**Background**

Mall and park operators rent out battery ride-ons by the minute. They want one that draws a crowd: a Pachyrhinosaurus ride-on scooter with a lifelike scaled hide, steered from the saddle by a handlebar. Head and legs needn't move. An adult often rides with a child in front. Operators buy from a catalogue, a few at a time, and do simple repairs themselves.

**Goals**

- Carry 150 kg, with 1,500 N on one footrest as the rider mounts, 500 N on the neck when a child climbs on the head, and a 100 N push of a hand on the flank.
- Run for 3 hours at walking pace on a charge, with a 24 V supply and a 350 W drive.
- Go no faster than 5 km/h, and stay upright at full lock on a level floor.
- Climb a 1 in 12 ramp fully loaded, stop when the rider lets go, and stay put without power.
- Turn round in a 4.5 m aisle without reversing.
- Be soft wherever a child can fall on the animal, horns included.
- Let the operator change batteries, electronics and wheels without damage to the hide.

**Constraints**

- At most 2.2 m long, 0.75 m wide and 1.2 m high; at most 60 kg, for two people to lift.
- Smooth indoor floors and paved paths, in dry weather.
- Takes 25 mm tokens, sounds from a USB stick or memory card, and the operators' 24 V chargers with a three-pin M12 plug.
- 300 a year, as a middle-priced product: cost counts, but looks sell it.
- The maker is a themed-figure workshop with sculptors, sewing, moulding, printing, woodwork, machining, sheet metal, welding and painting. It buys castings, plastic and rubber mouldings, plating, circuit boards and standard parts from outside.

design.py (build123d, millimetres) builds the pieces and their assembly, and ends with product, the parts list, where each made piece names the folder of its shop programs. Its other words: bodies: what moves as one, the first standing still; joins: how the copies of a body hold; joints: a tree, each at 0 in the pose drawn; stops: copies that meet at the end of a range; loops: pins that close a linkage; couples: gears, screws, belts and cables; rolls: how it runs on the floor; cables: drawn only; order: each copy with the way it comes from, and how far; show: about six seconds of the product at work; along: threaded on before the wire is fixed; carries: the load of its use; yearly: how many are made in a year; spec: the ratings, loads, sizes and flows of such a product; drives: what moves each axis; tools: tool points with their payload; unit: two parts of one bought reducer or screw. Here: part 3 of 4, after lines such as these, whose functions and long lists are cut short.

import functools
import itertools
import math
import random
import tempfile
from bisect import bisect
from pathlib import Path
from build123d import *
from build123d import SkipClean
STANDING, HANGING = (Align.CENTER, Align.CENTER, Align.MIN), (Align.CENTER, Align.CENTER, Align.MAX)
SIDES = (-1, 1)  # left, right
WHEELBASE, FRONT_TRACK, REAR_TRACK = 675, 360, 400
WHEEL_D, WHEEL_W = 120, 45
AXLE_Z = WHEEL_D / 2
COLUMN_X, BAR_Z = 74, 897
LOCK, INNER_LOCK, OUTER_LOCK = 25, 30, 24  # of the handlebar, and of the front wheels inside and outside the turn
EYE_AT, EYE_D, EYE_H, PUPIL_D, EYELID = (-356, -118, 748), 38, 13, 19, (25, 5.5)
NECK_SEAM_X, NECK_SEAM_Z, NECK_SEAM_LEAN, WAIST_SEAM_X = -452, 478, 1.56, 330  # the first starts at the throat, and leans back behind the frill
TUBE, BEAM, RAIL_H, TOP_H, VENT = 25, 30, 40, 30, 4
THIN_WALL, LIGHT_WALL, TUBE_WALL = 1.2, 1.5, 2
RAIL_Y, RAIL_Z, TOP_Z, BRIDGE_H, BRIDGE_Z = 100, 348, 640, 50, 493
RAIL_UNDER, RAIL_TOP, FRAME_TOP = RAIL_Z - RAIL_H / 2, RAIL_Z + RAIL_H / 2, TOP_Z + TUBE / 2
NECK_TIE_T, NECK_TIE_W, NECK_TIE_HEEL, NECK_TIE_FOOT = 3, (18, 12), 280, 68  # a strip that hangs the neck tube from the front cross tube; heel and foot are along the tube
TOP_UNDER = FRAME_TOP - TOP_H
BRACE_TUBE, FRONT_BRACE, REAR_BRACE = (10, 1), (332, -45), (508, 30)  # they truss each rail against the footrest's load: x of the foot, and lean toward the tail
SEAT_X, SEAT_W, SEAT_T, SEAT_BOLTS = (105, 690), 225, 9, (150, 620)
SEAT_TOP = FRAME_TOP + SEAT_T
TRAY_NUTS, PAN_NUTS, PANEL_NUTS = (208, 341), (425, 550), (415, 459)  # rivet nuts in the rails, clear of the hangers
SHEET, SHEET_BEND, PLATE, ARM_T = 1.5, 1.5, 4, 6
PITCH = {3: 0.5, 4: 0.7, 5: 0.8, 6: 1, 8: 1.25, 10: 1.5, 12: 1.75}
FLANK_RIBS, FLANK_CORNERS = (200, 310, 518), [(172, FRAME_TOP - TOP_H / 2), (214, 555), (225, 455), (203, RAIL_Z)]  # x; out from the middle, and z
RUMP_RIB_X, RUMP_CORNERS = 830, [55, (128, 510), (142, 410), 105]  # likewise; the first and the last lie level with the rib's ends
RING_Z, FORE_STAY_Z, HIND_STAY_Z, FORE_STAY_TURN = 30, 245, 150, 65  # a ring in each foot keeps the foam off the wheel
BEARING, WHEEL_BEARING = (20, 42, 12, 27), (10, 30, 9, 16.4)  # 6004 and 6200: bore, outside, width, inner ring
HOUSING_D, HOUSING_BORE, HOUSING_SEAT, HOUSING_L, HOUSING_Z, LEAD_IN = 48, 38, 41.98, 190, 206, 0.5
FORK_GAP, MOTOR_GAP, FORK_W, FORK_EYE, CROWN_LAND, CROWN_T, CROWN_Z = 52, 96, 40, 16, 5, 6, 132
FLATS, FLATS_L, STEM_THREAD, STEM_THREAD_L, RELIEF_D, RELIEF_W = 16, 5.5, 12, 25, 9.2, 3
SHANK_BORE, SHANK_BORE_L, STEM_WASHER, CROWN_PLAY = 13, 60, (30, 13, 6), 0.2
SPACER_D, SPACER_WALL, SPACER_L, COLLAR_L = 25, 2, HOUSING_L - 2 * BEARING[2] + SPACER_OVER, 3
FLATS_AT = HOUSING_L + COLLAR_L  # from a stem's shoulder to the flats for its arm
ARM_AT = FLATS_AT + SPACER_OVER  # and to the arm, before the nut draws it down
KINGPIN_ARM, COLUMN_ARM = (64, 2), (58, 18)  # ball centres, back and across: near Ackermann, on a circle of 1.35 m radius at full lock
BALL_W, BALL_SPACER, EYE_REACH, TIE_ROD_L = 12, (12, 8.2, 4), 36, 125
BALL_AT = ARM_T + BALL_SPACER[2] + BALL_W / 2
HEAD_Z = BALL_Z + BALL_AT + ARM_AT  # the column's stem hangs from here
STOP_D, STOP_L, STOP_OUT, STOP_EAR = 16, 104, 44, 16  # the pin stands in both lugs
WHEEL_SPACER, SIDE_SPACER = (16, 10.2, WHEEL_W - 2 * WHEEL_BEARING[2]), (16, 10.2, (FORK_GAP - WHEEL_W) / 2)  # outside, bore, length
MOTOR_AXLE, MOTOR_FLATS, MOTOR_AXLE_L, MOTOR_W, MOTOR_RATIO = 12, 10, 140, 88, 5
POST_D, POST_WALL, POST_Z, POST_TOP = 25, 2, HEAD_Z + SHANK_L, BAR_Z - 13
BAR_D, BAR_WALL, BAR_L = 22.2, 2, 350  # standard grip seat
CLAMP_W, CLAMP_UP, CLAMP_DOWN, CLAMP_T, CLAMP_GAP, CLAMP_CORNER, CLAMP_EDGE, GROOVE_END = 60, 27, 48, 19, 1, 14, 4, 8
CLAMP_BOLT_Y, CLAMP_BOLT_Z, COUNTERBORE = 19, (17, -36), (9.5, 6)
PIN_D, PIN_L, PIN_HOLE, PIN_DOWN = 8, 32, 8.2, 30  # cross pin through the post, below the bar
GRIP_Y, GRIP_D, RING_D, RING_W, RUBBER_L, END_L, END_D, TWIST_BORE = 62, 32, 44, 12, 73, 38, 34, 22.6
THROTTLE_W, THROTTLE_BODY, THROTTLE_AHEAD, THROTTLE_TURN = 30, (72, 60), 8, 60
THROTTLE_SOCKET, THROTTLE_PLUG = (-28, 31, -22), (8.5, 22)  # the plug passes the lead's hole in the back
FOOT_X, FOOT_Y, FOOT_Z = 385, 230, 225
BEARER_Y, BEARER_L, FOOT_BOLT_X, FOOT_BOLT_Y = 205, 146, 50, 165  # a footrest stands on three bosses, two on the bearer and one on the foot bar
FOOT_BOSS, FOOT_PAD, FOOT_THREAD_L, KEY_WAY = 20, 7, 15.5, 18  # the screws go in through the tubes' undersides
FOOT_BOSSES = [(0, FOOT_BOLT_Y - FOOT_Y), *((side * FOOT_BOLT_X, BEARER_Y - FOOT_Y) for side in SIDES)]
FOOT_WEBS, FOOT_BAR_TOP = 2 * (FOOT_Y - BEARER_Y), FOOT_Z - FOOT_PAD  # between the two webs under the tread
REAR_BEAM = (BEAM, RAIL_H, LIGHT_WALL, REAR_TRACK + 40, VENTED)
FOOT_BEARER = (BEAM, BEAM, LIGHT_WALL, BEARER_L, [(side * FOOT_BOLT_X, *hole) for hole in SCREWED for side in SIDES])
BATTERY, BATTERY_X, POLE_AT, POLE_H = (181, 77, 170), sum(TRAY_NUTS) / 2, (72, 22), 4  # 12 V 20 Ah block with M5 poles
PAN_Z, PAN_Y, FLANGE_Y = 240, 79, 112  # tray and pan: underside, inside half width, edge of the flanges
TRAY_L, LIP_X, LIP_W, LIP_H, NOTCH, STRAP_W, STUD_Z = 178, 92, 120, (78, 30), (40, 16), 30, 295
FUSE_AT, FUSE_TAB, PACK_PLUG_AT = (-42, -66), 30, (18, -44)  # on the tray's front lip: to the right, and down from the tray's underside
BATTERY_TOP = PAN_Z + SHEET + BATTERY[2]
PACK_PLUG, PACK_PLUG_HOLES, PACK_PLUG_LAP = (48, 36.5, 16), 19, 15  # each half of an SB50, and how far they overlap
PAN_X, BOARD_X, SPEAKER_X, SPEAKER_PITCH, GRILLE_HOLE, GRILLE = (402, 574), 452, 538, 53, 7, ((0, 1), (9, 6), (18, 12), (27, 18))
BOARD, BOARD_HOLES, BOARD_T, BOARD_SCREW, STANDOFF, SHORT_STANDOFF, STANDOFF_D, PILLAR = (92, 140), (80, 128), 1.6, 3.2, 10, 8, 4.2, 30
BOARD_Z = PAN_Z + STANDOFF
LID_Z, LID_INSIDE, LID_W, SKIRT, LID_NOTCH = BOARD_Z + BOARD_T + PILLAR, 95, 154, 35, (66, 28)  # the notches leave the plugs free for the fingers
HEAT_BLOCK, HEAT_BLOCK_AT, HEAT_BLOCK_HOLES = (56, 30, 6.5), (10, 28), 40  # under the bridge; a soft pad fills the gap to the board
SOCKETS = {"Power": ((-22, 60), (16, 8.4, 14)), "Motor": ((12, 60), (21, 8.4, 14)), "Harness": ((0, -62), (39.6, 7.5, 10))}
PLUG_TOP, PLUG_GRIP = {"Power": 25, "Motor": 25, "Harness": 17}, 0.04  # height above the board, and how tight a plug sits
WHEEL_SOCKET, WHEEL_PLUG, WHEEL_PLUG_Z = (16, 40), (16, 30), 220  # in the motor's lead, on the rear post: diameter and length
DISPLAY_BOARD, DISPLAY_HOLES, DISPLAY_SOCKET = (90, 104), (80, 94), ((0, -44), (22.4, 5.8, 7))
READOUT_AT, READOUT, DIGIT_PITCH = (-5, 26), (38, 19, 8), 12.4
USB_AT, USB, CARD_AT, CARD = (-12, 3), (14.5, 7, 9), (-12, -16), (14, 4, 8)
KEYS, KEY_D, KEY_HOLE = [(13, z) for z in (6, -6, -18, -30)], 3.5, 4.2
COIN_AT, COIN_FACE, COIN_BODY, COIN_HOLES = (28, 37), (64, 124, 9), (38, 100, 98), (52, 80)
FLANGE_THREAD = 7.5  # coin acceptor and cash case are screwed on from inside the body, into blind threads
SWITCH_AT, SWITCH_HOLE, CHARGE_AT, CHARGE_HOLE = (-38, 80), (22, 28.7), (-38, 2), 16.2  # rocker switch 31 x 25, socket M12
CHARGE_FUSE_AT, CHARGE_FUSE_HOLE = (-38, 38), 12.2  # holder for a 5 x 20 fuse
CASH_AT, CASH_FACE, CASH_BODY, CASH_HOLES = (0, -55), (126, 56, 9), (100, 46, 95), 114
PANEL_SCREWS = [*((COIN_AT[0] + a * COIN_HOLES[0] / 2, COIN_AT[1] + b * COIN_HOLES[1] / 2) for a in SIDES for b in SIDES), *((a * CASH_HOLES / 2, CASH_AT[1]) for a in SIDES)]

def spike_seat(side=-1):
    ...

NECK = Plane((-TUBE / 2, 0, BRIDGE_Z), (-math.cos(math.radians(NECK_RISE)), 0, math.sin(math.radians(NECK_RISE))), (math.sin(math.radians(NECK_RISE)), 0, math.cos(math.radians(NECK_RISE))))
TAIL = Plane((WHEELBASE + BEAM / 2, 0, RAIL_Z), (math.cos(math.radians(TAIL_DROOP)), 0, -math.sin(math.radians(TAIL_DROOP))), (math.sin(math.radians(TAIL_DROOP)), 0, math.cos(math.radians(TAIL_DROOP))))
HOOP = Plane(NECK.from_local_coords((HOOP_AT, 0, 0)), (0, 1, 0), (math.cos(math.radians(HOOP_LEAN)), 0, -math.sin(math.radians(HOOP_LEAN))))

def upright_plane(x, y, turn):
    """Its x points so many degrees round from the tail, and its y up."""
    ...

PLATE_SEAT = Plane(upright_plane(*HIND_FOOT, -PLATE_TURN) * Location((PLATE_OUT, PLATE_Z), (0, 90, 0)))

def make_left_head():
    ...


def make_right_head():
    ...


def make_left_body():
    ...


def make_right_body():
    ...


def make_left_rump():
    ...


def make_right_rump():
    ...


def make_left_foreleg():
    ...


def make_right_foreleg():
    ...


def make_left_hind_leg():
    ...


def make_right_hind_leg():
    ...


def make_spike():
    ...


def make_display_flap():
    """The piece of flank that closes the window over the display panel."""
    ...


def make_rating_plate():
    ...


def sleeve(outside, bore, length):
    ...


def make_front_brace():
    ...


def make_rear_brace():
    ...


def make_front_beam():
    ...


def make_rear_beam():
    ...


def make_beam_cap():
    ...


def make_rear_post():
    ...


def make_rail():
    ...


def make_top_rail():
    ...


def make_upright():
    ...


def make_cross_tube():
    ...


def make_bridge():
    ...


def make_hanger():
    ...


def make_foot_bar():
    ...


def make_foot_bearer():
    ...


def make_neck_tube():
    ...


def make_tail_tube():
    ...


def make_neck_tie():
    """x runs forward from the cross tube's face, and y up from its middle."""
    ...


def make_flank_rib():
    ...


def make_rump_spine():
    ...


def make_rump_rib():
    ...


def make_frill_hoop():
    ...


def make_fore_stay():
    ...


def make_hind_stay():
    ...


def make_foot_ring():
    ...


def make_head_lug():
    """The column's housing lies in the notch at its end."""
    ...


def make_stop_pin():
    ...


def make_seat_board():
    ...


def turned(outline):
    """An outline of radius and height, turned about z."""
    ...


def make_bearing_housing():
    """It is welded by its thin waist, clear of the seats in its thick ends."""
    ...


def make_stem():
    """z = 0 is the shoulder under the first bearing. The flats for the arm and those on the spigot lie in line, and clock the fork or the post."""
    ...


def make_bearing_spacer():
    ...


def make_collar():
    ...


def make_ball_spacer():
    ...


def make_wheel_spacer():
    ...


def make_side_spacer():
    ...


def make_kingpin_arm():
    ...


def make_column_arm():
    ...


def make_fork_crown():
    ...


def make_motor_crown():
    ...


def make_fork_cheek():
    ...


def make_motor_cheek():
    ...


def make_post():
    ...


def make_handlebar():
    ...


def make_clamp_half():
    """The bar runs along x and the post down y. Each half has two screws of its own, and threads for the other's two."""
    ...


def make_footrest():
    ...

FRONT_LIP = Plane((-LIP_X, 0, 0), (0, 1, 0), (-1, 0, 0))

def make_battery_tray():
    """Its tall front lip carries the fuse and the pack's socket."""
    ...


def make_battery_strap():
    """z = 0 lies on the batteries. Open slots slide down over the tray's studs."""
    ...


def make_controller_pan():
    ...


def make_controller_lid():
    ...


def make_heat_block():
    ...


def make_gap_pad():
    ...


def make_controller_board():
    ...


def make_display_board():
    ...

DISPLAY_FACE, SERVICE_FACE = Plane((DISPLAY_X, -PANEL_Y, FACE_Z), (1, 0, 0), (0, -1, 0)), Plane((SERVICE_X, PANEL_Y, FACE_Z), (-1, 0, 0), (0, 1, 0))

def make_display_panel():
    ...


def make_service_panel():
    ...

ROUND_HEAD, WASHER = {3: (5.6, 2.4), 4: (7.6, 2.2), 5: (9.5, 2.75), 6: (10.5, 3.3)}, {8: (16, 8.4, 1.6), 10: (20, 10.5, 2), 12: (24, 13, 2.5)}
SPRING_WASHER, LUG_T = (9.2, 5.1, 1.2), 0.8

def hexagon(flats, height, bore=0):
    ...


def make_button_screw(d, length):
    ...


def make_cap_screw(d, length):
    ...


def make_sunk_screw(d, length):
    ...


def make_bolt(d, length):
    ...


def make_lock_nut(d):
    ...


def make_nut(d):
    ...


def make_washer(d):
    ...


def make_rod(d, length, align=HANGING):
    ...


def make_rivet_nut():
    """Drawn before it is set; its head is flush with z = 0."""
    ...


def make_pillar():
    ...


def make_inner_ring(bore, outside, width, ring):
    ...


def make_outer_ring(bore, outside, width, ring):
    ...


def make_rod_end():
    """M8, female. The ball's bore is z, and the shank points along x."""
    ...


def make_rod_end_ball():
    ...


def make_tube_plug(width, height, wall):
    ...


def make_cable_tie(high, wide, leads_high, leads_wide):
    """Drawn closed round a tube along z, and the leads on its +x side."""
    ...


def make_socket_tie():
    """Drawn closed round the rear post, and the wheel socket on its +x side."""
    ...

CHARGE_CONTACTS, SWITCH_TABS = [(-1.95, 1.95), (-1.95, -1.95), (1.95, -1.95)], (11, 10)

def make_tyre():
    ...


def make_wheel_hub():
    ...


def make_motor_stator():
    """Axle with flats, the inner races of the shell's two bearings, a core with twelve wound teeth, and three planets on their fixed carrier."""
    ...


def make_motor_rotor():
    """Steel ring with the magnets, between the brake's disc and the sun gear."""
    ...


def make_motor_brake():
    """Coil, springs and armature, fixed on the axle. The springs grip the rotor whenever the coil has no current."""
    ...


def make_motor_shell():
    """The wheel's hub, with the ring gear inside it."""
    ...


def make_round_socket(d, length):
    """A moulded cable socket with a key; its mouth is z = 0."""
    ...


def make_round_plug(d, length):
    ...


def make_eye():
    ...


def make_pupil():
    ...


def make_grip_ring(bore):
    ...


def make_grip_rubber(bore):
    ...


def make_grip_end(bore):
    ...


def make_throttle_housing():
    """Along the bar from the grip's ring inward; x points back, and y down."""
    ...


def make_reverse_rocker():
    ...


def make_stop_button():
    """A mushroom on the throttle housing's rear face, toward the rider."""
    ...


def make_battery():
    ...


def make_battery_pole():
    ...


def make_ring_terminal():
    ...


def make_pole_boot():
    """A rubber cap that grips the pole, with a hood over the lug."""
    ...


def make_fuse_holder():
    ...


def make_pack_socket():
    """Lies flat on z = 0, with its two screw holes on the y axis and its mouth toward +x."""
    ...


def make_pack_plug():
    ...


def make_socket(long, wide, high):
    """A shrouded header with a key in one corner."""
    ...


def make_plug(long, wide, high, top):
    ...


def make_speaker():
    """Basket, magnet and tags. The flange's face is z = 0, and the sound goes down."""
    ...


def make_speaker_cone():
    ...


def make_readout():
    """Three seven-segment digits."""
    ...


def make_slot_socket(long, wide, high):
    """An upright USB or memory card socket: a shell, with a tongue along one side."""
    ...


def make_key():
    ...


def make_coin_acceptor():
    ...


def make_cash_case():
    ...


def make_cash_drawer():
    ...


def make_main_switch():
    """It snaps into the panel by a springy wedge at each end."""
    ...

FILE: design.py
def make_charge_socket():
    """M12 with female contacts, which no finger reaches. Its flange lies behind the panel, at z = 0."""
    with BuildPart() as socket:
        add(turned([(0, -9), (8, -9), (8, -3), (10, -3), (10, 0), (8, 0), (8, 10), (6, 10), (6, 1), (4.2, 1), (4.2, 9.5), (0, 9.5)]))
        with Locations(*CHARGE_CONTACTS):
            with Locations((0, 0, -9)):
                Cylinder(0.7, 4, align=HANGING)
            with Locations((0, 0, 9.5)):
                Hole(0.5, 9)
    return socket.part


def make_charge_fuse():
    """Its collar lies on the panel, at z = 0; the cap takes a screwdriver."""
    with BuildPart() as holder:
        add(turned([(0, -24), (5, -24), (5, -10), (6, -10), (6, 0), (7.5, 0), (7.5, 3), (5.5, 3), (5.5, 6), (0, 6)]))
        with Locations((0, 0, 6)):
            Box(8, 1.2, 3, mode=Mode.SUBTRACT)
        with Locations((0, -3, -24), (0, 3, -24)):
            Box(2.8, 0.5, 6, align=HANGING)
    return holder.part


# ---- Places

ACROSS, ON_END, FLIPPED, ON_AXLE = (0, 0, 90), (0, -90, 0), (180, 0, 0), (90, 0, 0)
PIVOTS = [*(Location((0, side * FRONT_TRACK / 2, HOUSING_Z)) for side in SIDES), Location((COLUMN_X, 0, HEAD_Z), FLIPPED)]  # left, right, column
AXLES = [Location((x, side * track / 2, AXLE_Z)) for x, track in ((0, FRONT_TRACK), (WHEELBASE, REAR_TRACK)) for side in SIDES]
IDLERS, HUB_AXLES = [axle * Rotation(ON_AXLE) for axle in AXLES[:2]], AXLES[:1:-1]  # the right rear hub drives and brakes, the left one only brakes
MOTORS = [axle * Rotation(turn, 0, 0) for axle, turn in zip(HUB_AXLES, (90, -90))]  # the leads leave inward
FORE_STAYS = [upright_plane(0, side * FRONT_TRACK / 2, side * FORE_STAY_TURN + turn) for turn in (0, 180) for side in SIDES]
HIND_STAYS = [upright_plane(WHEELBASE, side * REAR_TRACK / 2, turn) for turn in (0, 180) for side in SIDES]
# Where the four balls' bolts enter the arms: left kingpin, right kingpin, column left, column right.
BALL_BOLTS = [*(pivot * Pos(KINGPIN_ARM[0], -side * KINGPIN_ARM[1], ARM_AT) for pivot, side in zip(PIVOTS, SIDES)), *(PIVOTS[2] * Pos(COLUMN_ARM[0], -side * COLUMN_ARM[1], ARM_AT) for side in SIDES)]
BALLS = [(bolt * Pos(0, 0, BALL_AT)).position for bolt in BALL_BOLTS]
ROD_ENDS = [Plane(ball, BALLS[k - 2] - ball, (0, 0, 1)).location for k, ball in enumerate(BALLS)]
ROD_SPAN = (BALLS[0] - BALLS[2]).length
CLAMPS = [Plane((COLUMN_X, 0, BAR_Z), (0, side, 0), (side, 0, 0)).location for side in SIDES]
LEFT_GRIP, RIGHT_GRIP = (Plane((COLUMN_X, side * GRIP_Y, BAR_Z), (1, 0, 0), (0, side, 0)).location for side in SIDES)
FOOTRESTS = [Location((FOOT_X, side * FOOT_Y, FOOT_Z), (0, 0, 90 - 90 * side)) for side in SIDES]
EYES = [Plane((EYE_AT[0], -side * EYE_AT[1], EYE_AT[2]), (1, 0, 0), (0, side, 0)).location for side in SIDES]
SEAT_SCREWS = [Location((x, side * RAIL_Y, SEAT_TOP)) for x in SEAT_BOLTS for side in SIDES]
RIVET_NUTS = [Location((x, side * RAIL_Y, z), turn) for row, z, turn in ((TRAY_NUTS + PAN_NUTS, RAIL_UNDER, FLIPPED), (PANEL_NUTS, TOP_UNDER, FLIPPED), (PANEL_NUTS, RAIL_TOP, (0, 0, 0))) for x in row for side in SIDES]
BATTERIES = [Location((BATTERY_X, side * (BATTERY[1] + 0.5) / 2, PAN_Z + SHEET), (0, 0, 90 - 90 * side)) for side in SIDES]
POLES = [battery * Pos(sign * POLE_AT[0], POLE_AT[1], BATTERY[2]) for battery in BATTERIES for sign in (1, -1)]  # left plus, left minus, right plus, right minus
TERMINALS = [pole * Location((0, 0, POLE_H), (0, 0, turn)) for pole, turn in zip(POLES, (0, -90, -90, 180))]
LIP = Pos(BATTERY_X, 0, PAN_Z) * FRONT_LIP.location
STUDS = [*(Plane((BATTERY_X, side * PAN_Y, STUD_Z), z_dir=(0, side, 0)).location for side in SIDES), LIP * Pos(FUSE_AT)]
FUSE, PACK = (LIP * Pos(*place, SHEET) for place in (FUSE_AT, PACK_PLUG_AT))
PACK_STUDS = [PACK * Pos(0, side * PACK_PLUG_HOLES / 2, -SHEET) for side in SIDES]
BOARD_POSTS = [Pos(BOARD_X, 0, PAN_Z) * place for place in GridLocations(*BOARD_HOLES, 2, 2).local_locations]
SPEAKER_POSTS = [Pos(SPEAKER_X, 0, PAN_Z) * place for place in GridLocations(SPEAKER_PITCH, SPEAKER_PITCH, 2, 2).local_locations]
UNDER_BRIDGE = Pos(BOARD_X, 0, PAN_Z) * Pos(HEAT_BLOCK_AT)
SOCKET_PLACES = {name: Pos(BOARD_X + x, y, BOARD_Z + BOARD_T) for name, ((x, y), _) in SOCKETS.items()}
DISPLAY, SERVICE = DISPLAY_FACE.location, SERVICE_FACE.location
DISPLAY_POSTS = [DISPLAY * place * Rotation(FLIPPED) for place in GridLocations(*DISPLAY_HOLES, 2, 2).local_locations]
DISPLAY_PARTS = DISPLAY * Pos(0, 0, -SHORT_STANDOFF)
DISPLAY_PLUG = DISPLAY_PARTS * Location((*DISPLAY_SOCKET[0], -BOARD_T), FLIPPED)
MOTOR_LEAD, SIGNAL_LEAD, BAR_LEAD, BUNDLE_W, TIE_ROOM, POST_TIE_Z = 7, 4, 5, 18, 0.6, 300
WHEEL_JOINTS = [Location((WHEELBASE, side * (REAR_TRACK - BEAM - WHEEL_SOCKET[0]) / 2, WHEEL_PLUG_Z), FLIPPED) for side in (1, -1)]  # right, left
THROTTLE_JOINT = RIGHT_GRIP * Location(THROTTLE_SOCKET, FLIPPED)
RAIL_TIE_X, TOP_TIE, UPRIGHT_TIE = 260, (95, -RAIL_Y, FRAME_TOP - TOP_H / 2), (WHEELBASE, RAIL_Y, 520)

if __name__ == "__main__":
    rear_post, rail, top_rail, upright, cross_tube, hanger = make_rear_post(), make_rail(), make_top_rail(), make_upright(), make_cross_tube(), make_hanger()
    front_brace, rear_brace = make_front_brace(), make_rear_brace()
    housing, lug, stem, kingpin_arm = make_bearing_housing(), make_head_lug(), make_stem(), make_kingpin_arm()
    fork_crown, fork_cheek, motor_cheek, foot_bearer = make_fork_crown(), make_fork_cheek(), make_motor_cheek(), make_foot_bearer()
    flank_rib, rump_rib, fore_stay, hind_stay, foot_ring = make_flank_rib(), make_rump_rib(), make_fore_stay(), make_hind_stay(), make_foot_ring()
    bearing_spacer, collar, ball_spacer, wheel_spacer, side_spacer = make_bearing_spacer(), make_collar(), make_ball_spacer(), make_wheel_spacer(), make_side_spacer()
    clamp_half, footrest, spike, tyre = make_clamp_half(), make_footrest(), make_spike(), make_tyre()
    steering_seats = [pivot * Pos(0, 0, z) for pivot in PIVOTS for z in (0, BEARING[2] + SPACER_L)]
    wheel_seats = [idler * Pos(0, 0, z) for idler in IDLERS for z in (-WHEEL_W / 2, WHEEL_W / 2 - WHEEL_BEARING[2])]
    fork_side, motor_side, axle_ends = FORK_GAP / 2 + PLATE, MOTOR_GAP / 2 + PLATE, [motor * Rotation(90 + 90 * side, 0, 0) for motor in MOTORS for side in SIDES]
    in_foot_bar = [rest * Location((*boss, -FOOT_PAD - wall), FLIPPED) for rest in FOOTRESTS for boss, wall in zip(FOOT_BOSSES, (TUBE_WALL, LIGHT_WALL, LIGHT_WALL))]
    assembly = Compound(children=[
        Location((0, 0, RAIL_Z), ACROSS) * make_front_beam(),  # Front beam-1
        Location((WHEELBASE, 0, RAIL_Z), ACROSS) * make_rear_beam(),  # Rear beam-1
        *[Location((WHEELBASE / 2, side * RAIL_Y, RAIL_Z)) * rail for side in SIDES],  # Rail
        *[Location((WHEELBASE / 2, side * RAIL_Y, FRAME_TOP - TOP_H / 2)) * top_rail for side in SIDES],  # Top rail
        *[Location((x, side * RAIL_Y, (RAIL_TOP + FRAME_TOP) / 2), ON_END) * upright for x in (0, WHEELBASE) for side in SIDES],  # Upright
        *[Location((FRONT_BRACE[0], side * RAIL_Y, RAIL_TOP), (0, FRONT_BRACE[1] - 90, 0)) * front_brace for side in SIDES],  # Front brace
        *[Location((REAR_BRACE[0], side * RAIL_Y, RAIL_TOP), (0, REAR_BRACE[1] - 90, 0)) * rear_brace for side in SIDES],  # Rear brace
        *[Location((x, 0, TOP_Z), ACROSS) * cross_tube for x in (0, WHEELBASE)],  # Cross tube
        *[Location((WHEELBASE, side * REAR_TRACK / 2, (CROWN_Z + RAIL_UNDER) / 2), ON_END) * rear_post for side in SIDES],  # Rear post
        *[Location((FOOT_X, side * RAIL_Y, (FOOT_BAR_TOP + RAIL_UNDER) / 2), ON_END) * hanger for side in SIDES],  # Hanger
        Location((FOOT_X, 0, FOOT_BAR_TOP - BEAM / 2), ACROSS) * make_foot_bar(),  # Foot bar-1
        *[Location((FOOT_X, side * BEARER_Y, FOOT_BAR_TOP - BEAM / 2)) * foot_bearer for side in SIDES],  # Foot bearer
        Location((0, 0, BRIDGE_Z), ACROSS) * make_bridge(),  # Bridge-1
        NECK.location * make_neck_tube(),  # Neck tube-1

        Plane((-TUBE / 2, -NECK_TIE_T / 2, TOP_Z), (-1, 0, 0), (0, 1, 0)).location * make_neck_tie(),  # Neck tie-1
        TAIL.location * make_tail_tube(),  # Tail tube-1
        HOOP.location * make_frill_hoop(),  # Frill hoop-1
        *[upright_plane(x, 0, side * 90) * flank_rib for x in FLANK_RIBS for side in SIDES],  # Flank rib
        Plane.XZ.location * make_rump_spine(),  # Rump spine-1
        *[upright_plane(RUMP_RIB_X, 0, side * 90) * rump_rib for side in SIDES],  # Rump rib
        *[place * fore_stay for place in FORE_STAYS],  # Fore stay
        *[place * hind_stay for place in HIND_STAYS],  # Hind stay
        *[axle * Pos(0, 0, RING_Z - AXLE_Z) * foot_ring for axle in AXLES],  # Foot ring
        *[Location((COLUMN_X, 0, BRIDGE_Z + z)) * lug for z in (-BRIDGE_H / 2 - PLATE, BRIDGE_H / 2)],  # Head lug
        Location((COLUMN_X - STOP_OUT, 0, BRIDGE_Z + BRIDGE_H / 2 + 2 * PLATE), FLIPPED) * make_stop_pin(),  # Stop pin-1
        *[pivot * housing for pivot in PIVOTS],  # Bearing housing
        *[axle * Pos(0, 0, CROWN_Z - CROWN_T - AXLE_Z) * fork_crown for axle in AXLES[:2]],  # Fork crown
        *[axle * Pos(0, 0, CROWN_Z - CROWN_T - AXLE_Z) * make_motor_crown() for axle in HUB_AXLES],  # Motor crown
        *[idler * Pos(0, 0, z) * fork_cheek for idler in IDLERS for z in (FORK_GAP / 2, -fork_side)],  # Fork cheek
        *[axle * Rotation(ON_AXLE) * Pos(0, 0, z) * motor_cheek for axle in HUB_AXLES for z in (MOTOR_GAP / 2, -motor_side)],  # Motor cheek
        *[place * make_rivet_nut() for place in RIVET_NUTS + [screw * Pos(0, 0, -SEAT_T) for screw in SEAT_SCREWS]],  # Rivet nut
        *[Plane((FOOT_X + end * BEARER_L / 2, side * BEARER_Y, FOOT_BAR_TOP - BEAM / 2), (0, 1, 0), (end, 0, 0)).location * make_tube_plug(*FOOT_BEARER[:3]) for end in SIDES for side in SIDES],  # Tube plug
        *[Plane((WHEELBASE, side * REAR_BEAM[3] / 2, RAIL_Z), (1, 0, 0), (0, side, 0)).location * make_beam_cap() for side in SIDES],  # Beam cap
        Location((SEAT_X[0], 0, SEAT_TOP)) * make_seat_board(),  # Seat board-1
        *[place * make_sunk_screw(6, 25) for place in SEAT_SCREWS],  # Seat screw

        *[pivot * stem for pivot in PIVOTS],  # Stem
        *[seat * make_inner_ring(*BEARING) for seat in steering_seats],  # Steering inner ring
        *[seat * make_outer_ring(*BEARING) for seat in steering_seats],  # Steering outer ring
        *[pivot * Pos(0, 0, BEARING[2]) * bearing_spacer for pivot in PIVOTS],  # Bearing spacer
        *[pivot * Pos(0, 0, ARM_AT - COLLAR_L) * collar for pivot in PIVOTS],  # Collar
        PIVOTS[0] * Pos(0, 0, ARM_AT) * kingpin_arm,  # Kingpin arm-1
        PIVOTS[1] * Location((0, 0, ARM_AT + ARM_T), FLIPPED) * kingpin_arm,  # Kingpin arm-2
        PIVOTS[2] * Pos(0, 0, ARM_AT) * make_column_arm(),  # Column arm-1
        *[pivot * Pos(0, 0, ARM_AT + ARM_T) * sleeve(*STEM_WASHER) for pivot in PIVOTS],  # Stem washer
        *[pivot * Pos(0, 0, ARM_AT + ARM_T + STEM_WASHER[2]) * make_lock_nut(12) for pivot in PIVOTS],  # Stem nut
        *[bolt * Rotation(FLIPPED) * make_bolt(8, 35) for bolt in BALL_BOLTS],  # Ball bolt
        *[bolt * Pos(0, 0, ARM_T) * ball_spacer for bolt in BALL_BOLTS],  # Ball spacer
        *[bolt * Pos(0, 0, BALL_AT) * make_rod_end_ball() for bolt in BALL_BOLTS],  # Ball
        *[bolt * Pos(0, 0, BALL_AT + BALL_W / 2) * make_lock_nut(8) for bolt in BALL_BOLTS],  # Ball nut
        *[end * make_rod_end() for end in ROD_ENDS],  # Rod end
        *[end * Location((EYE_REACH, 0, 0), (0, 90, 0)) * make_nut(8) for end in ROD_ENDS],  # Jam nut
        *[end * Location(((ROD_SPAN - TIE_ROD_L) / 2, 0, 0), ON_END) * make_rod(8, TIE_ROD_L) for end in ROD_ENDS[:2]],  # Tie rod

        *[idler * make_wheel_hub() for idler in IDLERS],  # Wheel hub
        *[idler * tyre for idler in IDLERS],  # Tyre
        *[seat * make_inner_ring(*WHEEL_BEARING) for seat in wheel_seats],  # Wheel inner ring
        *[seat * make_outer_ring(*WHEEL_BEARING) for seat in wheel_seats],  # Wheel outer ring
        *[idler * Pos(0, 0, -WHEEL_SPACER[2] / 2) * wheel_spacer for idler in IDLERS],  # Wheel spacer
        *[idler * Pos(0, 0, z) * side_spacer for idler in IDLERS for z in (-FORK_GAP / 2, WHEEL_W / 2)],  # Side spacer
        *[idler * Pos(0, 0, fork_side + WASHER[10][2]) * make_bolt(10, 80) for idler in IDLERS],  # Axle bolt
        *[idler * Pos(0, 0, z) * make_washer(10) for idler in IDLERS for z in (fork_side, -fork_side - WASHER[10][2])],  # Axle washer
        *[idler * Location((0, 0, -fork_side - WASHER[10][2]), FLIPPED) * make_lock_nut(10) for idler in IDLERS],  # Axle nut
        *[motor * make_motor_stator() for motor in MOTORS],  # Motor stator
        *[motor * make_motor_brake() for motor in MOTORS],  # Motor brake
        *[motor * make_motor_rotor() for motor in MOTORS],  # Motor rotor
        *[motor * make_motor_shell() for motor in MOTORS],  # Motor shell
        *[motor * tyre for motor in MOTORS],  # Motor tyre
        *[place * Pos(0, 0, motor_side) * make_washer(12) for place in axle_ends],  # Motor washer
        *[place * Pos(0, 0, motor_side + WASHER[12][2]) * make_lock_nut(12) for place in axle_ends],  # Motor nut
        *[place * make_round_socket(*WHEEL_SOCKET) for place in WHEEL_JOINTS],  # Wheel socket
        *[place * make_round_plug(*WHEEL_PLUG) for place in WHEEL_JOINTS],  # Wheel plug

        Location((COLUMN_X, 0, POST_Z)) * make_post(),  # Post-1
        Plane.YZ.shift_origin((0, 0, BAR_Z - PIN_DOWN)).offset(COLUMN_X - PIN_L / 2).location * make_rod(PIN_D, PIN_L, STANDING),  # Cross pin-1
        Location((COLUMN_X, BAR_L / 2, BAR_Z), ON_AXLE) * make_handlebar(),  # Handlebar-1
        *[place * clamp_half for place in CLAMPS],  # Clamp half
        *[place * Pos(-CLAMP_BOLT_Y, z, CLAMP_GAP / 2 + CLAMP_T - COUNTERBORE[1]) * make_cap_screw(5, 25) for place in CLAMPS for z in CLAMP_BOLT_Z],  # Clamp screw
        LEFT_GRIP * make_grip_ring(BAR_D),  # Grip ring-1
        LEFT_GRIP * make_grip_rubber(BAR_D),  # Grip rubber-1
        LEFT_GRIP * make_grip_end(BAR_D),  # Grip end-1
        RIGHT_GRIP * make_grip_ring(TWIST_BORE),  # Throttle ring-1
        RIGHT_GRIP * make_grip_rubber(TWIST_BORE),  # Throttle rubber-1
        RIGHT_GRIP * make_grip_end(TWIST_BORE),  # Throttle end-1
        RIGHT_GRIP * make_throttle_housing(),  # Throttle housing-1
        RIGHT_GRIP * make_reverse_rocker(),  # Reverse rocker-1
        RIGHT_GRIP * make_stop_button(),  # Stop button-1
        THROTTLE_JOINT * make_round_plug(*THROTTLE_PLUG),  # Throttle plug-1
        *[place * footrest for place in FOOTRESTS],  # Footrest
        *[place * make_washer(8) for place in in_foot_bar],  # Footrest washer
        *[place * Pos(0, 0, WASHER[8][2]) * make_cap_screw(8, 16) for place in in_foot_bar],  # Footrest bolt

        Location((BATTERY_X, 0, PAN_Z)) * make_battery_tray(),  # Battery tray-1
        Location((BATTERY_X, 0, BATTERY_TOP)) * make_battery_strap(),  # Battery strap-1
        *[place * make_battery() for place in BATTERIES],  # Battery
        *[place * make_battery_pole() for place in POLES],  # Battery pole
        *[place * make_ring_terminal() for place in TERMINALS],  # Ring terminal
        *[place * Pos(0, 0, LUG_T) * sleeve(*SPRING_WASHER) for place in TERMINALS],  # Pole washer
        *[place * Pos(0, 0, LUG_T + SPRING_WASHER[2]) * make_button_screw(5, 10) for place in TERMINALS],  # Pole screw
        *[place * make_pole_boot() for place in TERMINALS],  # Pole boot
        *[place * make_rod(5, 12, STANDING) for place in STUDS],  # Stud
        *[place * Pos(0, 0, SHEET + grip) * make_lock_nut(5) for place, grip in zip(STUDS, (SHEET, SHEET, 2))],  # Stud nut
        FUSE * make_fuse_holder(),  # Fuse holder-1
        *[place * make_rod(3, 25, STANDING) for place in PACK_STUDS],  # Pack stud
        *[place * Pos(0, 0, SHEET + PACK_PLUG[2]) * make_lock_nut(3) for place in PACK_STUDS],  # Pack nut
        PACK * make_pack_socket(),  # Pack socket-1
        PACK * make_pack_plug(),  # Pack plug-1
        *[place * Pos(0, 0, SHEET) * make_button_screw(6, 16) for place in RIVET_NUTS],  # Rail screw
        Location((sum(PAN_X) / 2, 0, PAN_Z)) * make_controller_pan(),  # Controller pan-1
        *[place * sleeve(STANDOFF_D, 3, STANDOFF) for place in BOARD_POSTS + SPEAKER_POSTS],  # Standoff
        *[place * sleeve(STANDOFF_D, 3, SHORT_STANDOFF) for place in DISPLAY_POSTS],  # Short standoff
        UNDER_BRIDGE * Pos(0, 0, SHEET) * make_heat_block(),  # Heat block-1
        *[UNDER_BRIDGE * Location((side * HEAT_BLOCK_HOLES / 2, 0, 0), FLIPPED) * make_button_screw(3, 6) for side in SIDES],  # Block screw
        UNDER_BRIDGE * Pos(0, 0, SHEET + HEAT_BLOCK[2]) * make_gap_pad(),  # Gap pad-1
        Location((BOARD_X, 0, BOARD_Z)) * make_controller_board(),  # Controller board-1
        *[place * Pos(0, 0, STANDOFF + BOARD_T) * make_pillar() for place in BOARD_POSTS],  # Pillar
        Location((BOARD_X, 0, LID_Z)) * make_controller_lid(),  # Controller lid-1
        *[place * Pos(0, 0, z) * make_button_screw(3, 6) for posts, z in ((BOARD_POSTS, LID_Z + SHEET - PAN_Z), (SPEAKER_POSTS, STANDOFF + 0.8), (DISPLAY_POSTS, SHORT_STANDOFF + BOARD_T)) for place in posts],  # Small screw
        SOCKET_PLACES["Power"] * make_socket(*SOCKETS["Power"][1]),  # Power socket-1
        SOCKET_PLACES["Motor"] * make_socket(*SOCKETS["Motor"][1]),  # Motor socket-1
        SOCKET_PLACES["Harness"] * make_socket(*SOCKETS["Harness"][1]),  # Harness socket-1
        SOCKET_PLACES["Power"] * make_plug(*SOCKETS["Power"][1], PLUG_TOP["Power"]),  # Power plug-1
        SOCKET_PLACES["Motor"] * make_plug(*SOCKETS["Motor"][1], PLUG_TOP["Motor"]),  # Motor plug-1
        SOCKET_PLACES["Harness"] * make_plug(*SOCKETS["Harness"][1], PLUG_TOP["Harness"]),  # Harness plug-1
        Location((SPEAKER_X, 0, PAN_Z + STANDOFF)) * make_speaker(),  # Speaker-1
        Location((SPEAKER_X, 0, PAN_Z + STANDOFF)) * make_speaker_cone(),  # Speaker cone-1
        DISPLAY * make_display_panel(),  # Display panel-1
        DISPLAY_PARTS * Pos(0, 0, -BOARD_T) * make_display_board(),  # Display board-1
        DISPLAY_PARTS * Pos(READOUT_AT) * make_readout(),  # Readout-1
        DISPLAY_PARTS * Pos(USB_AT) * make_slot_socket(*USB),  # USB socket-1
        DISPLAY_PARTS * Pos(CARD_AT) * make_slot_socket(*CARD),  # Card socket-1
        *[DISPLAY_PARTS * Pos(place) * make_key() for place in KEYS],  # Key
        DISPLAY_PLUG * make_socket(*DISPLAY_SOCKET[1]),  # Display socket-1
        DISPLAY_PLUG * make_plug(*DISPLAY_SOCKET[1], 10),  # Display plug-1
        SERVICE * make_service_panel(),  # Service panel-1
        *[SERVICE * Location((*place, -SHEET), FLIPPED) * make_button_screw(4, 8) for place in PANEL_SCREWS],  # Panel screw
        SERVICE * Pos(COIN_AT) * make_coin_acceptor(),  # Coin acceptor-1
        SERVICE * Pos(CASH_AT) * make_cash_case(),  # Cash case-1
        SERVICE * Pos(CASH_AT) * make_cash_drawer(),  # Cash drawer-1
        SERVICE * Pos(SWITCH_AT) * make_main_switch(),  # Main switch-1
        SERVICE * Pos(*CHARGE_AT, -SHEET) * make_charge_socket(),  # Charge socket-1
        SERVICE * Pos(CHARGE_AT) * hexagon(19, 3, 16),  # Charge socket nut-1
        SERVICE * Pos(CHARGE_FUSE_AT) * make_charge_fuse(),  # Charge fuse-1
        SERVICE * Location((*CHARGE_FUSE_AT, -SHEET), FLIPPED) * hexagon(15, 3, 12),  # Charge fuse nut-1
        *[Location((WHEELBASE, side * REAR_TRACK / 2, WHEEL_PLUG_Z + WHEEL_SOCKET[1] / 2), (0, 0, -90 * side)) * make_socket_tie() for side in (1, -1)],  # Socket tie
        Location((WHEELBASE, REAR_TRACK / 2, POST_TIE_Z), (0, 0, -90)) * make_cable_tie(BEAM, BEAM, MOTOR_LEAD + TIE_ROOM, MOTOR_LEAD + SIGNAL_LEAD),  # Post tie-1
        Location((WHEELBASE, -REAR_TRACK / 2, POST_TIE_Z), (0, 0, 90)) * make_cable_tie(BEAM, BEAM, SIGNAL_LEAD + TIE_ROOM, SIGNAL_LEAD),  # Brake tie-1
        *[Plane((RAIL_TIE_X, side * RAIL_Y, RAIL_Z), (0, 0, 1), (side, 0, 0)).location * make_cable_tie(RAIL_H, TUBE, BAR_LEAD + TIE_ROOM, 8) for side in SIDES],  # Rail tie
        Plane(TOP_TIE, (0, 1, 0), (-1, 0, 0)).location * make_cable_tie(TUBE, TOP_H, BAR_LEAD + TIE_ROOM, BAR_LEAD),  # Top tie-1
        Location(UPRIGHT_TIE, (0, 0, 180)) * make_cable_tie(TUBE, TUBE, SIGNAL_LEAD + TIE_ROOM, BUNDLE_W),  # Upright tie-1

        Location() * make_left_head(),  # Left head-1
        Location() * make_right_head(),  # Right head-1
        Location() * make_left_body(),  # Left body-1
        Location() * make_right_body(),  # Right body-1
        Location() * make_left_rump(),  # Left rump-1
        Location() * make_right_rump(),  # Right rump-1
        Location() * make_left_foreleg(),  # Left foreleg-1
        Location() * make_right_foreleg(),  # Right foreleg-1
        Location() * make_left_hind_leg(),  # Left hind leg-1
        Location() * make_right_hind_leg(),  # Right hind leg-1
        Location() * make_display_flap(),  # Display flap-1
        *[spike_seat(side).location * spike for side in SIDES],  # Spike
        *[place * make_eye() for place in EYES],  # Eye
        *[place * make_pupil() for place in EYES],  # Pupil
        PLATE_SEAT.location * make_rating_plate(),  # Rating plate-1
    ])


def copies(name, *numbers):
    return [f"{name}-{k}" for k in numbers]


def every(name, count):
    return copies(name, *range(1, count + 1))


def pairs(firsts, seconds, kind):
    return [[a, b, kind] for a, b in zip(firsts, itertools.cycle(seconds))]


def put(names, way=None, travel=None):
    return {"put": names} | ({"from": [round(c, 4) for c in way], "travel": travel} if way else {})


def group(name, steps, way, travel):
    return [{"group": name, "steps": steps}, put([f"@{name}"], way, travel)]


def made(material, finish, *names):
    return {name: {"folder": name.lower().replace(" ", "_"), "material": material, "finish": finish} for name in names}


def unit(sold_as, parts):
    return {name: {"bought": sold_as, "material": material, "finish": finish, "grams": grams} for name, (material, finish, grams) in parts.items()}


def thread(male, d, start, end, pitch=None):
    return {"male": male, "d": d, "pitch": pitch or PITCH[d], "from": list(start), "to": list(end)}


def way_of(place, sign=1):
    return tuple(Plane(place).z_dir * sign)


def point(place, *at):
    return [round(c, 2) for c in (place * Pos(*at)).position]


def cable(d, colour, *points, body="frame"):
    """Each point is a place and the way that the cable runs there; a third entry names another body."""
    return {"d": d, "finish": f"{colour} rubber", "through": [[(*other, body)[0], list(at), list(way)] for at, way, *other in points]}


UP, DOWN, AHEAD, BACK, LEFT, RIGHT = (0, 0, 1), (0, 0, -1), (-1, 0, 0), (1, 0, 0), (0, -1, 0), (0, 1, 0)
STEEL, BLACK, SKIN, RED = "mild steel S235", "black paint", "#d9805f plastic", "#8f1d1a paint"

pieces = {
    **made(STEEL, BLACK, "Front beam", "Rear beam", "Rail", "Top rail", "Upright", "Cross tube", "Rear post", "Hanger", "Foot bar", "Foot bearer", "Bridge", "Neck tube", "Tail tube"),  # galvanised tube
    **made(STEEL, BLACK, "Front brace", "Rear brace", "Neck tie", "Frill hoop", "Flank rib", "Rump spine", "Rump rib", "Fore stay", "Hind stay", "Foot ring"),
    **made(STEEL, BLACK, "Head lug", "Stop pin", "Bearing housing", "Fork crown", "Motor crown", "Fork cheek", "Motor cheek"),
    **made("structural steel S355", BLACK, "Stem"),
    **made(STEEL, "#4a1f1c paint", "Post"),
    **made(STEEL, "zinc steel", "Collar", "Ball spacer", "Side spacer"),
    **made("structural steel S355", "zinc steel", "Kingpin arm", "Column arm"),
    **made("aluminium 5052-H32", BLACK, "Display panel", "Service panel"),
    **made("aluminium 5052-H32", "aluminium", "Battery tray", "Battery strap", "Controller pan", "Controller lid", "Rating plate"),
    **made("aluminium 6061-T6", BLACK, "Handlebar", "Clamp half"),
    **made("aluminium 6061-T6", "aluminium", "Bearing spacer", "Wheel spacer", "Heat block"),
    **made("aluminium A356", "aluminium", "Footrest"),
    **made("plywood", "plywood", "Seat board"),
    **made("FR4", "green", "Controller board", "Display board"),
    **made("foam", SKIN, "Left head", "Right head", "Left body", "Right body", "Left rump", "Right rump", "Left foreleg", "Right foreleg", "Left hind leg", "Right hind leg", "Display flap"),  # the skin, 1 mm of silicone worked into stretch cloth, counts with its foam
    **made("foam", "#e6cfc0 plastic", "Spike"),  # skinned likewise
    **made(STEEL, BLACK, "Beam cap"),
    **{name: {"bought": size} for name, size in {
        "Seat screw": "ISO10642 M6x25", "Steering inner ring": "BEARING 6004", "Steering outer ring": "BEARING 6004",
        "Stem nut": "ISO7040 M12", "Ball bolt": "ISO4017 M8x35", "Ball nut": "ISO7040 M8", "Jam nut": "ISO4035 M8",
        "Tie rod": f"ROD M8x{TIE_ROD_L}", "Wheel inner ring": "BEARING 6200", "Wheel outer ring": "BEARING 6200", "Axle bolt": "ISO4017 M10x80",
        "Axle washer": "ISO7089 M10", "Axle nut": "ISO7040 M10", "Motor washer": "ISO7089 M12", "Motor nut": "ISO7040 M12", "Clamp screw": "ISO4762 M5x25",
        "Footrest bolt": "ISO4762 M8x16", "Footrest washer": "ISO7089 M8", "Pole screw": "ISO7380 M5x10", "Stud": "STUD M5x12", "Pack stud": "STUD M3x25", "Pack nut": "ISO10511 M3",
        "Stud nut": "ISO7040 M5", "Rail screw": "ISO7380 M6x16", "Standoff": f"STANDOFF M3x{STANDOFF}", "Small screw": "ISO7045 M3x6", "Block screw": "ISO7045 M3x6",
        "Panel screw": "ISO7380 M4x8", "Short standoff": f"STANDOFF M3x{SHORT_STANDOFF}", "Cross pin": f"ISO2338 {PIN_D}x{PIN_L}"}.items()},
    **unit("steel rivet nut M6 with a countersunk head, for a 9 mm hole", {"Rivet nut": ("zinc steel", "zinc steel", 3.4)}),
    **unit("heavy washer DIN 7349 for M12, 30 x 6", {"Stem washer": ("zinc steel", "zinc steel", 27)}),
    **unit("tube end plug or cap, plug for tube 30 x 30 x 1-2.5", {"Tube plug": ("polyethylene", "black plastic", 4.9)}),
    **unit("ball rod end SI8, M8 female, 10 kN", {"Rod end": ("zinc steel", "zinc steel", 33), "Ball": ("bearing steel", "chrome", 10)}),
    **unit("polyurethane wheel 120 x 45 on a nylon centre, for two 6200 bearings, 120 kg", {"Wheel hub": ("PA6", "black plastic", 150), "Tyre": ("polyurethane", "dark grey rubber", 205)}),
    **unit("brushless hub motor 24 V 350 W with planetary gearbox 5:1, spring-applied brake 24 V 0.5 A 3 N m, Hall sensors and thermistor, solid tyre 120 x 45, axle M12", {
        "Motor stator": ("steel and copper", "steel", 1070), "Motor brake": ("steel and copper", "steel", 550), "Motor rotor": ("steel and magnets", "steel", 380),
        "Motor shell": ("aluminium and steel", BLACK, 460), "Motor tyre": ("rubber", "dark grey rubber", 205)}),
    **unit("sealed round motor connector, 3 poles of 25 A and 8 of 2 A", {"Wheel socket": ("PVC", "black plastic", 14), "Wheel plug": ("PVC", "black plastic", 12)}),
    **unit("sealed round cable plug, 6 poles, 2 A", {"Throttle plug": ("PVC", "black plastic", 3)}),
    **unit("lock-on grip for a 22.2 mm bar", {"Grip ring": ("aluminium", RED, 28), "Grip rubber": ("rubber", "black rubber", 42), "Grip end": ("aluminium", RED, 58)}),
    **unit("Hall twist throttle 5 V with return spring, reverse switch and latching stop button 24 V 2 A, for a 22.2 mm bar", {
        "Throttle housing": ("ABS", "black plastic", 70), "Reverse rocker": ("ABS", "#b5291f plastic", 3), "Stop button": ("ABS", "#c2181c plastic", 5), "Throttle ring": ("aluminium", RED, 28),
        "Throttle rubber": ("rubber", "black rubber", 42), "Throttle end": ("aluminium", RED, 58)}),
    **unit("sealed lead-acid battery 12 V 20 Ah, 181 x 77 x 170, M5 terminals", {"Battery": ("ABS and lead", "black plastic", 5700), "Battery pole": ("brass", "brass", 13)}),
    **unit("spring lock washer M5, DIN 127 B, 5.1 x 9.2 x 1.2", {"Pole washer": ("zinc steel", "zinc steel", 0.4)}),
    **unit("insulated cable lug RV2-5, 27 A", {"Ring terminal": ("copper, tinned", "tin", 0.9)}),
    **unit("rubber boot for an M5 battery terminal", {"Pole boot": ("rubber", "black rubber", 2)}),
    **unit("self-adhesive thermal pad 56 x 30 x 2.5, 5 W/mK, insulating", {"Gap pad": ("silicone", "grey rubber", 11)}),
    **unit("blade fuse holder with lid and 20 A fuse, 32 V", {"Fuse holder": ("PA6", "black plastic", 16)}),
    **unit("panel fuse holder 5 x 20 with 4 A fuse, 250 V", {"Charge fuse": ("PA6", "black plastic", 5), "Charge fuse nut": ("PA6", "black plastic", 0.3)}),
    **unit("battery connector SB50, 2 poles, 50 A", {"Pack socket": ("PC", "red plastic", 34), "Pack plug": ("PC", "red plastic", 34)}),
    **unit("brass board pillar M3, 30 long, with a 6 mm stud", {"Pillar": ("brass", "brass", 6.7)}),
    **unit("board connector XT60, 2 poles, 30 A", {"Power socket": ("PA6", "yellow plastic", 4)}),
    **unit("cable plug XT60, 2 poles, 30 A", {"Power plug": ("PA6", "yellow plastic", 6)}),
    **unit("board connector MR60, 3 poles, 30 A", {"Motor socket": ("PA6", "yellow plastic", 5)}),
    **unit("cable plug MR60, 3 poles, 30 A", {"Motor plug": ("PA6", "yellow plastic", 7)}),
    **unit("board connector Micro-Fit 2 x 12, 5 A", {"Harness socket": ("PA6", "black plastic", 4)}),
    **unit("cable plug Micro-Fit 2 x 12, 5 A", {"Harness plug": ("PA6", "black plastic", 7)}),
    **unit("board connector XH, 8 poles, 3 A", {"Display socket": ("PA6", "white plastic", 0.8)}),
    **unit("cable plug XH, 8 poles, 3 A", {"Display plug": ("PA6", "white plastic", 0.8)}),
    **unit("square-framed loudspeaker 66 mm, 4 ohm, 5 W", {"Speaker": ("zinc steel and ferrite", "zinc steel", 135), "Speaker cone": ("paper", "black paper", 2.2)}),
    **unit("LED readout, three digits of 14 mm, common anode", {"Readout": ("epoxy", "#3a3a3c plastic", 6)}),
    **unit("USB A socket, upright", {"USB socket": ("steel", "nickel", 2)}),
    **unit("microSD card socket, upright", {"Card socket": ("PA6", "#2a2a2c plastic", 1)}),
    **unit("tact switch 6 x 6 x 9.5, 50 mA", {"Key": ("PA6", "#55585c plastic", 0.4)}),
    **unit("coin acceptor 12 V 0.6 W with pulse output, for 25 mm tokens", {"Coin acceptor": ("ABS and zinc", "dark grey plastic", 290)}),
    **unit("locking cash drawer 100 x 46 x 95, with brass inserts behind its flange", {"Cash case": ("ABS", "black plastic", 85), "Cash drawer": ("ABS", "black plastic", 75)}),
    **unit("rectangular rocker switch 31 x 25, cut-out 28.5 x 22, 2-pole, 30 A", {"Main switch": ("PA6", "black plastic", 14)}),
    **unit("panel socket M12 A with its nut, 3 female contacts, 4 A", {"Charge socket": ("brass", "nickel", 19.7), "Charge socket nut": ("brass", "nickel", 2.8)}),
    **unit("nylon cable tie 4.8 wide, 200 long", {f"{name} tie": ("PA6", "black plastic", 1.4) for name in ("Socket", "Post", "Brake", "Rail", "Top", "Upright")}),
    **unit("soft rubber animal eye 38 mm with inset pupil", {"Eye": ("rubber", "#d9b02c plastic", 10), "Pupil": ("rubber", "black plastic", 2)}),
}

for name, threads in {
    "Stem": [thread(True, STEM_THREAD, (0, 0, FLATS_AT + FLATS_L + RELIEF_W), (0, 0, FLATS_AT + FLATS_L + STEM_THREAD_L))],
    "Clamp half": [thread(False, 5, (CLAMP_BOLT_Y, z, CLAMP_GAP / 2), (CLAMP_BOLT_Y, z, CLAMP_GAP / 2 + CLAMP_T)) for z in CLAMP_BOLT_Z],
    "Footrest": [thread(False, 8, (*boss, -FOOT_PAD), (*boss, FOOT_THREAD_L - FOOT_PAD)) for boss in FOOT_BOSSES],
    "Heat block": [thread(False, 3, (side * HEAT_BLOCK_HOLES / 2, 0, 0), (side * HEAT_BLOCK_HOLES / 2, 0, HEAT_BLOCK[2])) for side in SIDES],
    "Coin acceptor": [thread(False, 4, (a * COIN_HOLES[0] / 2, b * COIN_HOLES[1] / 2, 0), (a * COIN_HOLES[0] / 2, b * COIN_HOLES[1] / 2, FLANGE_THREAD)) for a in SIDES for b in SIDES],
    "Cash case": [thread(False, 4, (side * CASH_HOLES / 2, 0, 0), (side * CASH_HOLES / 2, 0, FLANGE_THREAD)) for side in SIDES],
    "Rivet nut": [thread(False, 6, (0, 0, -7.5), (0, 0, -14))],
    "Rod end": [thread(False, 8, (EYE_REACH, 0, 0), (EYE_REACH - 16, 0, 0))],
    "Motor stator": [thread(True, MOTOR_AXLE, (0, 0, side * MOTOR_GAP / 2), (0, 0, side * MOTOR_AXLE_L / 2)) for side in SIDES],
    "Battery pole": [thread(False, 5, (0, 0, POLE_H), (0, 0, POLE_H - 12))],
    "Pillar": [thread(True, 3, (0, 0, 0), (0, 0, -6)), thread(False, 3, (0, 0, PILLAR), (0, 0, PILLAR - 6))],
    "Charge socket": [thread(True, 16, (0, 0, 0), (0, 0, 10), 1.5)],
    "Charge socket nut": [thread(False, 16, (0, 0, 0), (0, 0, 3), 1.5)],
    "Charge fuse": [thread(True, 12, (0, 0, 0), (0, 0, -10), 1)],
    "Charge fuse nut": [thread(False, 12, (0, 0, 0), (0, 0, 3), 1)],
}.items():
    pieces[name]["threads"] = threads
pieces["Speaker cone"]["flexible"] = True


def pivot_parts(k):
    return [f"{name}-{k}" for name in ("Stem", "Bearing spacer", "Collar", "Stem washer", "Stem nut")] + copies("Steering inner ring", 2 * k - 1, 2 * k)


def ball_parts(k):
    return [f"{name}-{k}" for name in ("Ball bolt", "Ball spacer", "Ball", "Ball nut")]


def axle_parts(k):
    return [f"{name}-{k}" for name in ("Fork crown", "Wheel spacer", "Axle bolt", "Axle nut")] + [f"{name}-{j}" for name in ("Fork cheek", "Axle washer", "Wheel inner ring", "Side spacer") for j in (2 * k - 1, 2 * k)]


def bearing(kind, k):
    return [f"{kind} inner ring-{k}", f"{kind} outer ring-{k}"]


GRIP, TWIST_GRIP = ([f"{kind} {part}-1" for part in ("ring", "rubber", "end")] for kind in ("Grip", "Throttle"))
WHEELS = ("left front wheel", "right front wheel")
HEAD_WAY = (-1, 0, NECK_SEAM_LEAN)  # square to its seam
HEADS, BODIES, RUMPS = ([f"Left {section}-1", f"Right {section}-1"] for section in ("head", "body", "rump"))
LEG_INSIDES = [f"{side} {leg}-1" for leg in ("foreleg", "hind leg") for side in ("Left", "Right")]
TIES = ["Socket tie-1", "Post tie-1", *every("Rail tie", 2), "Top tie-1", "Upright tie-1", "Socket tie-2", "Brake tie-1"]
BRACES = [*every("Front brace", 2), *every("Rear brace", 2)]
RIBS, STAYS, RINGS = [*every("Flank rib", 6), *every("Rump rib", 2)], [*every("Fore stay", 4), *every("Hind stay", 4)], every("Foot ring", 4)
bodies = {
    "frame": ["Front beam-1"],
    "column": [*pivot_parts(3), *ball_parts(3), *ball_parts(4), "Column arm-1", "Post-1", "Cross pin-1", "Handlebar-1", *every("Clamp half", 2), *every("Clamp screw", 4), *GRIP, "Throttle housing-1", "Reverse rocker-1", "Stop button-1", "Throttle plug-1"],
    **{f"{side} fork": [*pivot_parts(k), *ball_parts(k), *axle_parts(k), f"Kingpin arm-{k}"] for k, side in ((1, "left"), (2, "right"))},
    **{f"{side} tie rod": [f"Tie rod-{k}", *copies("Rod end", k, k + 2), *copies("Jam nut", k, k + 2)] for k, side in ((1, "left"), (2, "right"))},
    **{name: [f"Wheel hub-{k}", f"Tyre-{k}", *copies("Wheel outer ring", 2 * k - 1, 2 * k)] for k, name in enumerate(WHEELS, 1)},
    "left rear wheel": ["Motor shell-2", "Motor tyre-2"], "left rotor": ["Motor rotor-2"],
    "drive wheel": ["Motor shell-1", "Motor tyre-1"], "motor rotor": ["Motor rotor-1"], "twist grip": TWIST_GRIP, "cash drawer": ["Cash drawer-1"],
}

joins = [
    # MIG fillets, and a butt weld round the post. Each fork is welded over a spacer; the armature's thin tubes are TIG welded
    *pairs(["Bearing housing-1", "Bearing housing-2", *every("Rail", 2), *copies("Upright", 1, 2)], ["Front beam-1"], "weld"),
    *pairs([*every("Rail", 2), *copies("Upright", 3, 4), *every("Rear post", 2), *every("Beam cap", 2), "Tail tube-1"], ["Rear beam-1"], "weld"),
    *pairs(every("Upright", 4), every("Top rail", 2), "weld"), *pairs(every("Upright", 4), copies("Cross tube", 1, 1, 2, 2), "weld"),
    *pairs([*copies("Upright", 1, 2), *every("Head lug", 2), "Neck tube-1"], ["Bridge-1"], "weld"),
    *pairs(BRACES, every("Rail", 2), "weld"), *pairs(BRACES, every("Top rail", 2), "weld"),
    *pairs(every("Head lug", 2), ["Bearing housing-3"], "weld"), *pairs(every("Head lug", 2), ["Stop pin-1"], "weld"),
    *pairs(every("Hanger", 2), every("Rail", 2), "weld"), *pairs([*every("Hanger", 2), *every("Foot bearer", 2)], ["Foot bar-1"], "weld"),
    *pairs([*every("Fork cheek", 4), *every("Motor cheek", 4)], [*copies("Fork crown", 1, 1, 2, 2), *copies("Motor crown", 1, 1, 2, 2)], "weld"),
    *pairs(copies("Motor crown", 2, 1), every("Rear post", 2), "weld"), *pairs(every("Stem", 3), [*every("Fork crown", 2), "Post-1"], "weld"),
    *pairs(["Neck tie-1", "Rump spine-1"], every("Cross tube", 2), "weld"), *pairs(["Neck tie-1", "Frill hoop-1"], ["Neck tube-1"], "weld"), ["Rump spine-1", "Tail tube-1", "weld"],
    *pairs(RIBS, every("Top rail", 2) * 3 + ["Rump spine-1"] * 2, "weld"), *pairs(RIBS, every("Rail", 2) * 3 + ["Tail tube-1"] * 2, "weld"),
    *pairs(STAYS, every("Bearing housing", 2) * 2 + every("Rear post", 2) * 2, "weld"), *pairs(STAYS, RINGS[:2] * 2 + RINGS[2:] * 2, "weld"),
    *pairs(every("Rivet nut", 20), every("Rail", 2) * 4 + every("Top rail", 2) * 2 + every("Rail", 2) * 2 + every("Top rail", 2) * 2, "crimp"),
    *pairs(every("Tube plug", 4), every("Foot bearer", 2), "press"),
    *pairs(every("Steering outer ring", 6), copies("Bearing housing", 1, 1, 2, 2, 3, 3), "press"),
    *pairs(every("Wheel outer ring", 4), copies("Wheel hub", 1, 1, 2, 2), "press"),
    *pairs(every("Clamp half", 2), ["Post-1"], "clamp"), *pairs(every("Clamp half", 2), ["Handlebar-1"], "clamp"),
    *pairs(["Grip ring-1", "Throttle housing-1"], ["Handlebar-1"], "clamp"),
    *([grip[k], grip[1], "glue"] for grip in (GRIP, TWIST_GRIP) for k in (0, 2)),  # ring, rubber and end come fixed on one sleeve
    ["Reverse rocker-1", "Throttle housing-1", "glue"], ["Stop button-1", "Throttle housing-1", "glue"],
    *pairs(every("Battery pole", 4), copies("Battery", 1, 1, 2, 2), "glue"),  # potted in the lids with epoxy, as sold
    *pairs([*every("Stud", 3), *every("Pack stud", 2)], ["Battery tray-1"], "press"), *pairs(every("Pole boot", 4), every("Battery pole", 4), "press"),
    *pairs(every("Standoff", 8), ["Controller pan-1"], "press"), *pairs(every("Short standoff", 4), ["Display panel-1"], "press"), ["Gap pad-1", "Heat block-1", "glue"],
    *pairs([f"{name} socket-1" for name in SOCKETS], ["Controller board-1"], "solder"),
    *pairs(["Readout-1", "USB socket-1", "Card socket-1", *every("Key", 4), "Display socket-1"], ["Display board-1"], "solder"),
    *([f"{name} plug-1", f"{name} socket-1", "press"] for name in (*SOCKETS, "Display", "Pack", "Wheel")),  # plugs are held by their contacts and latches, and pull out by hand
    ["Wheel plug-2", "Wheel socket-2", "press"], ["Throttle plug-1", "Throttle housing-1", "press"], ["Main switch-1", "Service panel-1", "snap"],
    *pairs(TIES, ["Rear post-2", "Rear post-2", *every("Rail", 2), "Top rail-1", "Upright-4", "Rear post-1", "Rear post-1"], "tie"), *pairs(every("Socket tie", 2), every("Wheel socket", 2), "tie"),
    # Polyurethane adhesive on bare foam, silicone adhesive on skinned faces; the seams are taped with cloth and skinned over
    [*HEADS, "glue"], [*BODIES, "glue"], [*RUMPS, "glue"], *pairs(HEADS + RUMPS, BODIES, "glue"),
    *pairs(BODIES + RUMPS, ["Seat board-1"], "glue"), *pairs(HEADS + BODIES, ["Neck tube-1"], "glue"), *pairs(RUMPS, ["Tail tube-1"], "glue"),
    *pairs(LEG_INSIDES, BODIES + RUMPS, "glue"), [*LEG_INSIDES[:2], "glue"], [*LEG_INSIDES[2:], "glue"], *pairs(["Display panel-1", "Service panel-1", "Rating plate-1"], RUMPS, "glue"),
    *pairs(RIBS, BODIES * 2 + RUMPS * 2, "glue"), *pairs(RINGS, BODIES + RUMPS, "glue"), *pairs(RINGS, LEG_INSIDES, "glue"), *pairs([*every("Spike", 2), *every("Eye", 2)], HEADS, "glue"),
    *pairs(HEADS, ["Frill hoop-1"], "glue"), *pairs(RUMPS, ["Rump spine-1"], "glue"),
    ["Display flap-1", "Left rump-1", "glue"],  # by the cloth along its upper edge, on which it lifts
]

joints = [
    {"name": "steer", "type": "hinge", "on": "frame", "moves": "column", "at": [COLUMN_X, 0, HEAD_Z], "axis": UP, "range": [-LOCK, LOCK]},
    *({"name": f"{side} kingpin", "type": "hinge", "on": "frame", "moves": f"{side} fork", "at": point(PIVOTS[k], 0, 0, 0), "axis": UP, "range": span}
      for k, (side, span) in enumerate((("left", [-OUTER_LOCK, INNER_LOCK]), ("right", [-INNER_LOCK, OUTER_LOCK])))),
    *({"name": f"{side} tie rod", "type": "hinge", "on": "column", "moves": f"{side} tie rod", "at": list(BALLS[k + 2]), "axis": UP}
      for k, side in enumerate(("left", "right"))),
    *({"name": name, "type": "hinge", "on": on, "moves": name, "at": point(axle, 0, 0, 0), "axis": LEFT}
      for name, on, axle in zip((*WHEELS, "left rear wheel", "drive wheel"), ("left fork", "right fork", "frame", "frame"), AXLES)),
    *({"name": name, "type": "hinge", "on": "frame", "moves": name, "at": point(motor, 0, 0, 0), "axis": LEFT} for name, motor in zip(("motor rotor", "left rotor"), MOTORS)),
    {"name": "throttle", "type": "hinge", "on": "column", "moves": "twist grip", "at": [COLUMN_X, GRIP_Y, BAR_Z], "axis": RIGHT, "range": [0, THROTTLE_TURN], "holds_by": "hand"},  # a spring inside it turns it back
    {"name": "cash drawer", "type": "slide", "on": "frame", "moves": "cash drawer", "at": point(SERVICE, *CASH_AT, 0), "axis": RIGHT, "range": [0, CASH_BODY[2]], "comes_out": True},
]
